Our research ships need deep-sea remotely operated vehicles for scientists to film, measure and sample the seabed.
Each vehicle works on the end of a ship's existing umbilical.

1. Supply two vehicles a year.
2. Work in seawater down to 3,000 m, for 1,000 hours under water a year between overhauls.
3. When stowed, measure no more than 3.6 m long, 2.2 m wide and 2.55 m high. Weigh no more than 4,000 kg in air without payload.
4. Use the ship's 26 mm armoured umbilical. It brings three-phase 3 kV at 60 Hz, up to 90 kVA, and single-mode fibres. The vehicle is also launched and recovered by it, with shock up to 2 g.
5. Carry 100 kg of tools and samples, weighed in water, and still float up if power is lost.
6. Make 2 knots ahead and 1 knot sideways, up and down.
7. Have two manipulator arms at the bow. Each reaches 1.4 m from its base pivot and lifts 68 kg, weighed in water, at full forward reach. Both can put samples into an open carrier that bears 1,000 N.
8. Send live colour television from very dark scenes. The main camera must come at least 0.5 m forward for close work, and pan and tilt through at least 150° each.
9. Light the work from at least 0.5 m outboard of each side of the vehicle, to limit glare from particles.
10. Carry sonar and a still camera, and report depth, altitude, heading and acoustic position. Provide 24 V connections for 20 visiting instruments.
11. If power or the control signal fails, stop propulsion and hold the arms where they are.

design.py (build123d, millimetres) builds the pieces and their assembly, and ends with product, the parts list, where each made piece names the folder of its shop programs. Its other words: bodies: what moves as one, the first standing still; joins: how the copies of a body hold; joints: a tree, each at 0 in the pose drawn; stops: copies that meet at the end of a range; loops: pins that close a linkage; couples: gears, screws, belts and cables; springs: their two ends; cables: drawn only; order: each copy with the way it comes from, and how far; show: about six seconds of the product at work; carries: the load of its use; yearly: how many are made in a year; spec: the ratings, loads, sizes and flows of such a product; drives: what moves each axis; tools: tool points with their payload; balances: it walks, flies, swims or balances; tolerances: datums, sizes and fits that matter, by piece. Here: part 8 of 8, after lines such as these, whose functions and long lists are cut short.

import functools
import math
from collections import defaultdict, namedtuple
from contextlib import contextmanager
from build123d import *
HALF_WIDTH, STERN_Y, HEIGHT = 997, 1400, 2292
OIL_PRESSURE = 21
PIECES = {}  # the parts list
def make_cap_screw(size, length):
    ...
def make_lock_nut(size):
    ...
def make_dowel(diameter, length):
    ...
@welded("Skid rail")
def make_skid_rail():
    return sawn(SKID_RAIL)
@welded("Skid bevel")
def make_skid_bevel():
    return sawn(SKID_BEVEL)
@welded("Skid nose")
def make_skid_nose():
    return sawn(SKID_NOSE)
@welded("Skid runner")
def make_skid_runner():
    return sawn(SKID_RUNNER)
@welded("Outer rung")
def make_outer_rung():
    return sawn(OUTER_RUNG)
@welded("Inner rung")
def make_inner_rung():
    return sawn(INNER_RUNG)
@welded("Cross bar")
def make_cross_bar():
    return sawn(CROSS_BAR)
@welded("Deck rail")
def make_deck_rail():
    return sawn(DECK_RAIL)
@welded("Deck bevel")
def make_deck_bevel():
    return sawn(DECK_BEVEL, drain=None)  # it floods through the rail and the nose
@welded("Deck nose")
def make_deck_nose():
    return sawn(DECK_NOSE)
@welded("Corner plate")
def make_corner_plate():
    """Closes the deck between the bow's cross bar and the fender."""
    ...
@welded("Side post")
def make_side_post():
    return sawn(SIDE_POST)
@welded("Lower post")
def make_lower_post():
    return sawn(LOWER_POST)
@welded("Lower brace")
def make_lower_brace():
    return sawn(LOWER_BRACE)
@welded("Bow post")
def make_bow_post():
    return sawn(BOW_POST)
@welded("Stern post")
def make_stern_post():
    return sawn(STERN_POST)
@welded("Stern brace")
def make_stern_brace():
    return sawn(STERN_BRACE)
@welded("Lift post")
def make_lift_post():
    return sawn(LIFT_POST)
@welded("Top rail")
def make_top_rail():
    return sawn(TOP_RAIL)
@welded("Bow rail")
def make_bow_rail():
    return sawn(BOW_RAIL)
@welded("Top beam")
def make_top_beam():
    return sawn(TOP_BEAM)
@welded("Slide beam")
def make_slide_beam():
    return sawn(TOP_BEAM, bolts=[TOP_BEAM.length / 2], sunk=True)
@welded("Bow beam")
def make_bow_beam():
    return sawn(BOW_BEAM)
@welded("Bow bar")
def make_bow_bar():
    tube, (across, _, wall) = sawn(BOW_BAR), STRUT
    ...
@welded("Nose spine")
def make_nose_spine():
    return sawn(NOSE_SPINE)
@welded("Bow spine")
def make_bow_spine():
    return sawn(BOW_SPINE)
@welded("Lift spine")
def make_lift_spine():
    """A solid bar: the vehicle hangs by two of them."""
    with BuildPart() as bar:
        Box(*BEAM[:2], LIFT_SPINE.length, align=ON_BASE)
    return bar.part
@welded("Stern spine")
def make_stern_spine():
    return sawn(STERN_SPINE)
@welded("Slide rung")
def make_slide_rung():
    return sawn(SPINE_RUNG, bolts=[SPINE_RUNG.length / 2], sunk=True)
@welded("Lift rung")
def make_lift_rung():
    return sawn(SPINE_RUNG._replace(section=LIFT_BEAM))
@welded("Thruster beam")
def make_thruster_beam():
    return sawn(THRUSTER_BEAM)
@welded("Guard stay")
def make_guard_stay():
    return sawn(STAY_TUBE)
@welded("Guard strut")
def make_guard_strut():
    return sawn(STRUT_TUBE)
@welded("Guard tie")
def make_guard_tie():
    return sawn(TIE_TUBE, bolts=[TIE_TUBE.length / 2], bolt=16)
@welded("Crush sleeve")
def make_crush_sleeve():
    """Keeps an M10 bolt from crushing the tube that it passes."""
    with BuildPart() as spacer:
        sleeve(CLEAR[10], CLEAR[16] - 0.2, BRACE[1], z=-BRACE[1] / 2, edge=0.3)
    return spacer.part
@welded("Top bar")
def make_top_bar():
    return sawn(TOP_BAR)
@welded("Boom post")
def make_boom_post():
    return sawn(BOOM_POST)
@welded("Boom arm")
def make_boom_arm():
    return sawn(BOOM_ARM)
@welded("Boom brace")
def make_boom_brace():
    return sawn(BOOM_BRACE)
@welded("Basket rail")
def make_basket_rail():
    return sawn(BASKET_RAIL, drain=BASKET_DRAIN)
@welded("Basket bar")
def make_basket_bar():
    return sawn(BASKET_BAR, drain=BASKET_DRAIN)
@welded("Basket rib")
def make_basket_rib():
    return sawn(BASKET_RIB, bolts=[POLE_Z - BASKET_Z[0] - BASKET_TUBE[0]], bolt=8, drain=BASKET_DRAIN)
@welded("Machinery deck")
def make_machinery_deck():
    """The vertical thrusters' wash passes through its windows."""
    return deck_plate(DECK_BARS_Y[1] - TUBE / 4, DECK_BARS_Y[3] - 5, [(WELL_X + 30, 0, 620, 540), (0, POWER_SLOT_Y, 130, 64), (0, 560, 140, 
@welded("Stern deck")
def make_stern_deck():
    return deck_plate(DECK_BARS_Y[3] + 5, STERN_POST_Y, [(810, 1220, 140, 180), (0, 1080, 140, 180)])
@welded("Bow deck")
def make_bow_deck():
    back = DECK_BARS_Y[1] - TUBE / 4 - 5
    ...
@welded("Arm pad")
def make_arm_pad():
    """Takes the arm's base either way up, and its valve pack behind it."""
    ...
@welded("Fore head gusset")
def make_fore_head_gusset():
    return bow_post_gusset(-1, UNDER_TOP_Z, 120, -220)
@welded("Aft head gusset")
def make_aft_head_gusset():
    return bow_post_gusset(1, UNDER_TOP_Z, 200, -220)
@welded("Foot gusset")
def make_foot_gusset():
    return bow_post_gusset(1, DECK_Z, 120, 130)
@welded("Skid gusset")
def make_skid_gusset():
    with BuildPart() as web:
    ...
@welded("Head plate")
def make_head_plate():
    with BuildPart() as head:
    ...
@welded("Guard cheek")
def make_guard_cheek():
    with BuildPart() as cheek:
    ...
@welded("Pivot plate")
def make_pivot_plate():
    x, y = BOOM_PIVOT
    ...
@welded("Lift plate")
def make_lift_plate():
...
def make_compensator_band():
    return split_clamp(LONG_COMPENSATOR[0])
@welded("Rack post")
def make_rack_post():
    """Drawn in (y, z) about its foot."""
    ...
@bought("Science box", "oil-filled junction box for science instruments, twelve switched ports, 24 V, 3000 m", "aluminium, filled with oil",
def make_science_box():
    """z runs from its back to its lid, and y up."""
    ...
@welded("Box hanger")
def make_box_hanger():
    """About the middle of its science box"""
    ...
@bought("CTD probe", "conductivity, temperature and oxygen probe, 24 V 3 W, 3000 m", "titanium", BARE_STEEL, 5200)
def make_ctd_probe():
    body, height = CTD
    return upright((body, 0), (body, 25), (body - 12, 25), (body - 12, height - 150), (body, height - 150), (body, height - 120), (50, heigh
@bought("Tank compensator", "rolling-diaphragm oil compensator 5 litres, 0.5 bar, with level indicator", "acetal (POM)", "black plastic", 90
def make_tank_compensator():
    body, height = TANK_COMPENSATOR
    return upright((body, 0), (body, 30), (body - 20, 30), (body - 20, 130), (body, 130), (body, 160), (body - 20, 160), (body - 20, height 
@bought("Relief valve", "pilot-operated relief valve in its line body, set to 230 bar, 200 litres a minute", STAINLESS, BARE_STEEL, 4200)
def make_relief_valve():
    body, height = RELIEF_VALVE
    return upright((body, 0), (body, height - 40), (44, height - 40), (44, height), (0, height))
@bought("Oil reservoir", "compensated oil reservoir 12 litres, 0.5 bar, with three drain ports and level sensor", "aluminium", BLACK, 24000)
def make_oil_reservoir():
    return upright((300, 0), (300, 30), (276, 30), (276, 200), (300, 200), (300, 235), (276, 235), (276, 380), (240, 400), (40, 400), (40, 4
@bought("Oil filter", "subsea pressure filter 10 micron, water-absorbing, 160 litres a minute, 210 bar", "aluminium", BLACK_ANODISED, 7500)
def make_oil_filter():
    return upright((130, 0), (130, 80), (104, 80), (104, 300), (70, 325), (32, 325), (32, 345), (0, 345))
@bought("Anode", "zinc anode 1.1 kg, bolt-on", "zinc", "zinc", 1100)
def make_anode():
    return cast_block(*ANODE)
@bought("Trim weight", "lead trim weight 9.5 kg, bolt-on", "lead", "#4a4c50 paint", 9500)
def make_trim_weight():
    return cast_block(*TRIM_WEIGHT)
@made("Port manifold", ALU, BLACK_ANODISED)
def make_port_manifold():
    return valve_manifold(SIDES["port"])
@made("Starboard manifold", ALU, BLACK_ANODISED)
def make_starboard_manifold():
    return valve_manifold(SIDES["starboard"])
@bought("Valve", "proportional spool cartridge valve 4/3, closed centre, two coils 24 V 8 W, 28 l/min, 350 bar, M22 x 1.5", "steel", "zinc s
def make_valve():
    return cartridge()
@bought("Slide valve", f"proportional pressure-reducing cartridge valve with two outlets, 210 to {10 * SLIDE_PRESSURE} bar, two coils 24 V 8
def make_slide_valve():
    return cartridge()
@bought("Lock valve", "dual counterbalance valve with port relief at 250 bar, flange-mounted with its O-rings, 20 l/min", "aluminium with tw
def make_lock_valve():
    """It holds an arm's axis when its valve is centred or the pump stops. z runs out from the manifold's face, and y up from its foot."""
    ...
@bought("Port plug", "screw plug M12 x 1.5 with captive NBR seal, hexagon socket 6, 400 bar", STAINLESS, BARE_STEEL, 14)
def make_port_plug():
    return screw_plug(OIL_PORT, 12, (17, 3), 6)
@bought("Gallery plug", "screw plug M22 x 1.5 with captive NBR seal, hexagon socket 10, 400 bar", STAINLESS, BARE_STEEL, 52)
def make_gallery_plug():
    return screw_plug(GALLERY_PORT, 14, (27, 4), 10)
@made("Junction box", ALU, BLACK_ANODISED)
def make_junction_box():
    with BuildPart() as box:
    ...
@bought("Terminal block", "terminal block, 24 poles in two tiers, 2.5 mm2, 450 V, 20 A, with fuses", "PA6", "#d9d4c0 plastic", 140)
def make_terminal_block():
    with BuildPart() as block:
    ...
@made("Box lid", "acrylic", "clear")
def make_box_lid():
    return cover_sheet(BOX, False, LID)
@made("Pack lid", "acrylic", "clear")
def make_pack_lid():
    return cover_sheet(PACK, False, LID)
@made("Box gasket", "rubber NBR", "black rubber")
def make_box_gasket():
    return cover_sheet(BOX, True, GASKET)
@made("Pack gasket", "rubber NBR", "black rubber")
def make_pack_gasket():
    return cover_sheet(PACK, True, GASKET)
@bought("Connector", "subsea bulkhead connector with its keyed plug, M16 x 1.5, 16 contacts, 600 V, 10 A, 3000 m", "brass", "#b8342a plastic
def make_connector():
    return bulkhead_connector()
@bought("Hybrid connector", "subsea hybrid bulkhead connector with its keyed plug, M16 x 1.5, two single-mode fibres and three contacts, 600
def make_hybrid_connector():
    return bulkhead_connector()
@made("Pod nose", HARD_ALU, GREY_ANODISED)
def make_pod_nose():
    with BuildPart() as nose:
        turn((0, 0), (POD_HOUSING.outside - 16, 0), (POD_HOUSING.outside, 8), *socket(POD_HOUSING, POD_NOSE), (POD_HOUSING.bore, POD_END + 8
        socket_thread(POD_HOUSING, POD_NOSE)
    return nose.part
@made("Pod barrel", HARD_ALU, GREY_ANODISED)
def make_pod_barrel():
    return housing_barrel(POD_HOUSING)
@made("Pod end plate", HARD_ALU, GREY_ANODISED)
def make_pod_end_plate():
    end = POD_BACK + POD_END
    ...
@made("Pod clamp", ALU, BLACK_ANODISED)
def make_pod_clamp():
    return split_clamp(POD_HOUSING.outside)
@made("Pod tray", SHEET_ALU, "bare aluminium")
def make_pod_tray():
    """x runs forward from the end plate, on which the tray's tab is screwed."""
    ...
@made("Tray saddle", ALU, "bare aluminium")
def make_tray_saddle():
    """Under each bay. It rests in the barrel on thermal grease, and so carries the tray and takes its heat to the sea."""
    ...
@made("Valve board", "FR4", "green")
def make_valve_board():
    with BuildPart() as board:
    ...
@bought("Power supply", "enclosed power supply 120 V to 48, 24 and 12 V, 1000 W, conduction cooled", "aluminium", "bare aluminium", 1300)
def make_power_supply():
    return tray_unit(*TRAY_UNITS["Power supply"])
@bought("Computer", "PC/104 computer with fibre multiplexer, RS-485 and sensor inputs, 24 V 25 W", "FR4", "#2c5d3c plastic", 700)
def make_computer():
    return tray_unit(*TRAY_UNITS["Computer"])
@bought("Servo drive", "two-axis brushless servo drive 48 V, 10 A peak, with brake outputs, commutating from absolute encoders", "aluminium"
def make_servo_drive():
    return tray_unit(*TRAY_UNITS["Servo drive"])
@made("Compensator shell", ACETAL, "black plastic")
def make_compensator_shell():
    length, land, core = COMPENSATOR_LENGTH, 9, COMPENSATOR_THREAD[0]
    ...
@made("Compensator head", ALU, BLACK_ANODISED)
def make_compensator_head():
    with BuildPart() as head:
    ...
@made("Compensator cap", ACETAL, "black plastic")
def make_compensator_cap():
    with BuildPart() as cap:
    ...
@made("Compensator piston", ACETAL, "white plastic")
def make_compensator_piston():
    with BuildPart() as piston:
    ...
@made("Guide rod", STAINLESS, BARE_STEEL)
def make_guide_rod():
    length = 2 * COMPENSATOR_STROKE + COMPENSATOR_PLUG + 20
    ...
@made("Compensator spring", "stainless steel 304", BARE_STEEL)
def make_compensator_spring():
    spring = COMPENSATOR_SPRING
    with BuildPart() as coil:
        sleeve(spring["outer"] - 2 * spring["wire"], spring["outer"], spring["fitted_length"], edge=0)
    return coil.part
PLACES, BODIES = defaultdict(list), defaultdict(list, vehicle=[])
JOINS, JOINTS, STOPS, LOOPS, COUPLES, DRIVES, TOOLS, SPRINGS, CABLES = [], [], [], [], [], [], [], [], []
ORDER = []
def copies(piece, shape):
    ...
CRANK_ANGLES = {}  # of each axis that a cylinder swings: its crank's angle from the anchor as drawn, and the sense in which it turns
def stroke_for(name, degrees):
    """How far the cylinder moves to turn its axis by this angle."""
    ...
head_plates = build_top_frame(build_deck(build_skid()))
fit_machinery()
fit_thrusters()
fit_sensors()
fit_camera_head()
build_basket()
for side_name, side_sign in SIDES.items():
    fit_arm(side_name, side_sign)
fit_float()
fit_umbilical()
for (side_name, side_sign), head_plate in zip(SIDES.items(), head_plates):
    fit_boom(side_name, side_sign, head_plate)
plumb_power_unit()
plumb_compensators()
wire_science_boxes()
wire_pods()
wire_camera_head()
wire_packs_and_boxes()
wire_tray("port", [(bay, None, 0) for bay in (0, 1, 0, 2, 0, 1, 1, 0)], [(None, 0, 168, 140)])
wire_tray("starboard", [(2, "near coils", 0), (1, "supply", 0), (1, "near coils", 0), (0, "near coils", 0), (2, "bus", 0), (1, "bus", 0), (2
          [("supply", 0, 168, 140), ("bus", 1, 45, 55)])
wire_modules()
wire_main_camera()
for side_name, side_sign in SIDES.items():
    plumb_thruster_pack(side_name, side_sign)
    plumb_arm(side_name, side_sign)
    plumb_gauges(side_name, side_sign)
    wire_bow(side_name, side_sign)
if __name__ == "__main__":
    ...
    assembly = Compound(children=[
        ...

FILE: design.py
        *copies("Dowel 8x24", make_dowel(8, 24)),  # Dowel 8x24
        *copies("Dowel 10x32", make_dowel(10, 32)),  # Dowel 10x32
        *copies("Dowel 8x32", make_dowel(8, 32)),  # Dowel 8x32
        *copies("Dowel 10x55", make_dowel(10, 55)),  # Dowel 10x55
        *copies("Dowel 8x55", make_dowel(8, 55)),  # Dowel 8x55
        *copies("Lock nut M12", make_lock_nut(12)),  # Lock nut M12
        *copies("Dowel 10x30", make_dowel(10, 30)),  # Dowel 10x30
        *copies("Screw M8x25", make_cap_screw(8, 25)),  # Screw M8x25
    ])

SHAFTS = [j["name"] for j in JOINTS if j["name"].endswith(("thruster", "power shaft"))]


def arm_moves(arm, axes):
    """The axes' angles, as commands to their actuators."""
    wanted = ((f"{arm} {axis}", angle) for axis, angle in axes.items())
    return dict((f"{name} stroke", stroke_for(name, angle)) if name in CRANK_ANGLES else (name, angle) for name, angle in wanted)


product = {
    "name": "Deep-sea research ROV",
    "yearly": 2,

    "pieces": PIECES,
    "bodies": dict(BODIES),
    "joins": JOINS,
    "joints": JOINTS,
    "stops": STOPS,
    "loops": LOOPS,
    "couples": COUPLES,
    "springs": SPRINGS,
    "drives": DRIVES,
    "tools": TOOLS,
    # Rails. 3 kV, three phases, 15 A: umbilical socket > termination chamber on the transformer > main motor (55.9 kW); breaker and frequency converter with sine filter on the ship.
    #   120 V, 21 A, fuse 32 A in the transformer > lamp driver > a fuse, a relay and a lead for each of the six lamps, with a ballast and
    #     igniter for each of the five metal-halide ones. The computer switches them through the port box, and only under water.
    #   120 V, 8.3 A, fuse 10 A in the transformer > hybrid connector, with the umbilical's fibres > supply and computer in the port pod.
    #   48 V, 10 A peak: supply > servo drive > middle box > pan and tilt motors, with their brakes (24 V) and absolute encoders on one bus.
    #   24 V, 14 A: port pod > computer, aft camera, depth sensor; > middle box > colour camera, sonar, slide sensor; > side boxes > still camera and
    #     its strobe, fore camera, science boxes (the starboard one feeds the CTD probe), responder, lamp rotators and each arm's six position sensors; > starboard pod > gyrocompass, altimeter, level sensor and four valve
    #     boards, one for each valve pack (16 outputs of 0.33 A each, 14 wired).
    #   12 V, 5 A: port pod > hybrid connector > main camera, whose video returns on the same lead's fibres to the computer's multiplexer.
    #   The low rails are fused in the supply, and again at the boxes' terminals. Each lead above 48 V has an earth core to its unit's case;
    #     the umbilical's armour earths the frame through the lift pin's socket, and the ship's insulation monitor trips on a leak.
    # Oil, 21 MPa, 150 litres a minute: pump > two filters > the packs' galleries in a row > one valve and two hoses for each thruster,
    #   arm axis, boom and the slide; back to the reservoir. A thruster takes 28 litres a minute at full speed: five can have that at once,
    #   and the computer scales all demands to the pump's flow. The relief valve opens at 23 MPa, the port reliefs of the arms' lock valves at 25.
    #   The case drains of the thrusters, the wrists and the pump, the drums' bearing rooms and the bell housing stand on the reservoir's
    #   0.5 bar. The compensators press on the motor, the transformer, the valve packs, the boxes, the science boxes, and pan and tilt. The sea cools all.
    # Stop: the ship's stop button opens the 3 kV contactor, which stops the pump and drops every rail. Without current
    #   the valves centre, the lock valves hold the arms, and the pan and tilt brakes close.
    "cables": CABLES,
    "order": ORDER,
    "balances": True,  # it swims; on deck it stands on its skid
    "show": [
        {"light": True, "seconds": 0.3},
        {"move": {"port boom": 120, "starboard boom": 120, "camera slide": 300, **dict.fromkeys(SHAFTS, 240)}, "seconds": 1.8},
        {"move": {"port lamps": 120, "starboard lamps": 120, "camera pan": 12, "camera tilt": -15}, "seconds": 1},
        {"move": {**arm_moves("port", {"azimuth": -25, "shoulder": 65, "elbow": 75, "forearm roll": 0, "wrist pitch": 50, "jaw": -6}),
                  **arm_moves("starboard", {"shoulder": 55, "elbow": 55, "forearm roll": 0, "jaw": -6})}, "seconds": 1.8},
        {"move": {**arm_moves("port", {"forearm roll": 30, "wrist roll": 90, "jaw": 6}), **arm_moves("starboard", {"forearm roll": -30, "wrist roll": -90, "jaw": 6})}, "seconds": 1.2},
    ],
    "tolerances": {"together": [["Forearm tube", "Roll spindle"], ["Bearing clamp", "Output hub"], ["Finger", "Knuckle"]]},  # their dowel holes are reamed through both, clamped in place
    "carries": [{"on": ["Basket floor-1"], "newtons": 1000}],
    "spec": {"size": [2 * HALF_WIDTH, None, HEIGHT], "grams": 3630000, "loads": [{"in": f"Cylinder barrel-{k + 1}", "bar": 10 * OIL_PRESSURE} for k in range(len(PLACES["Cylinder barrel"]))]},
}
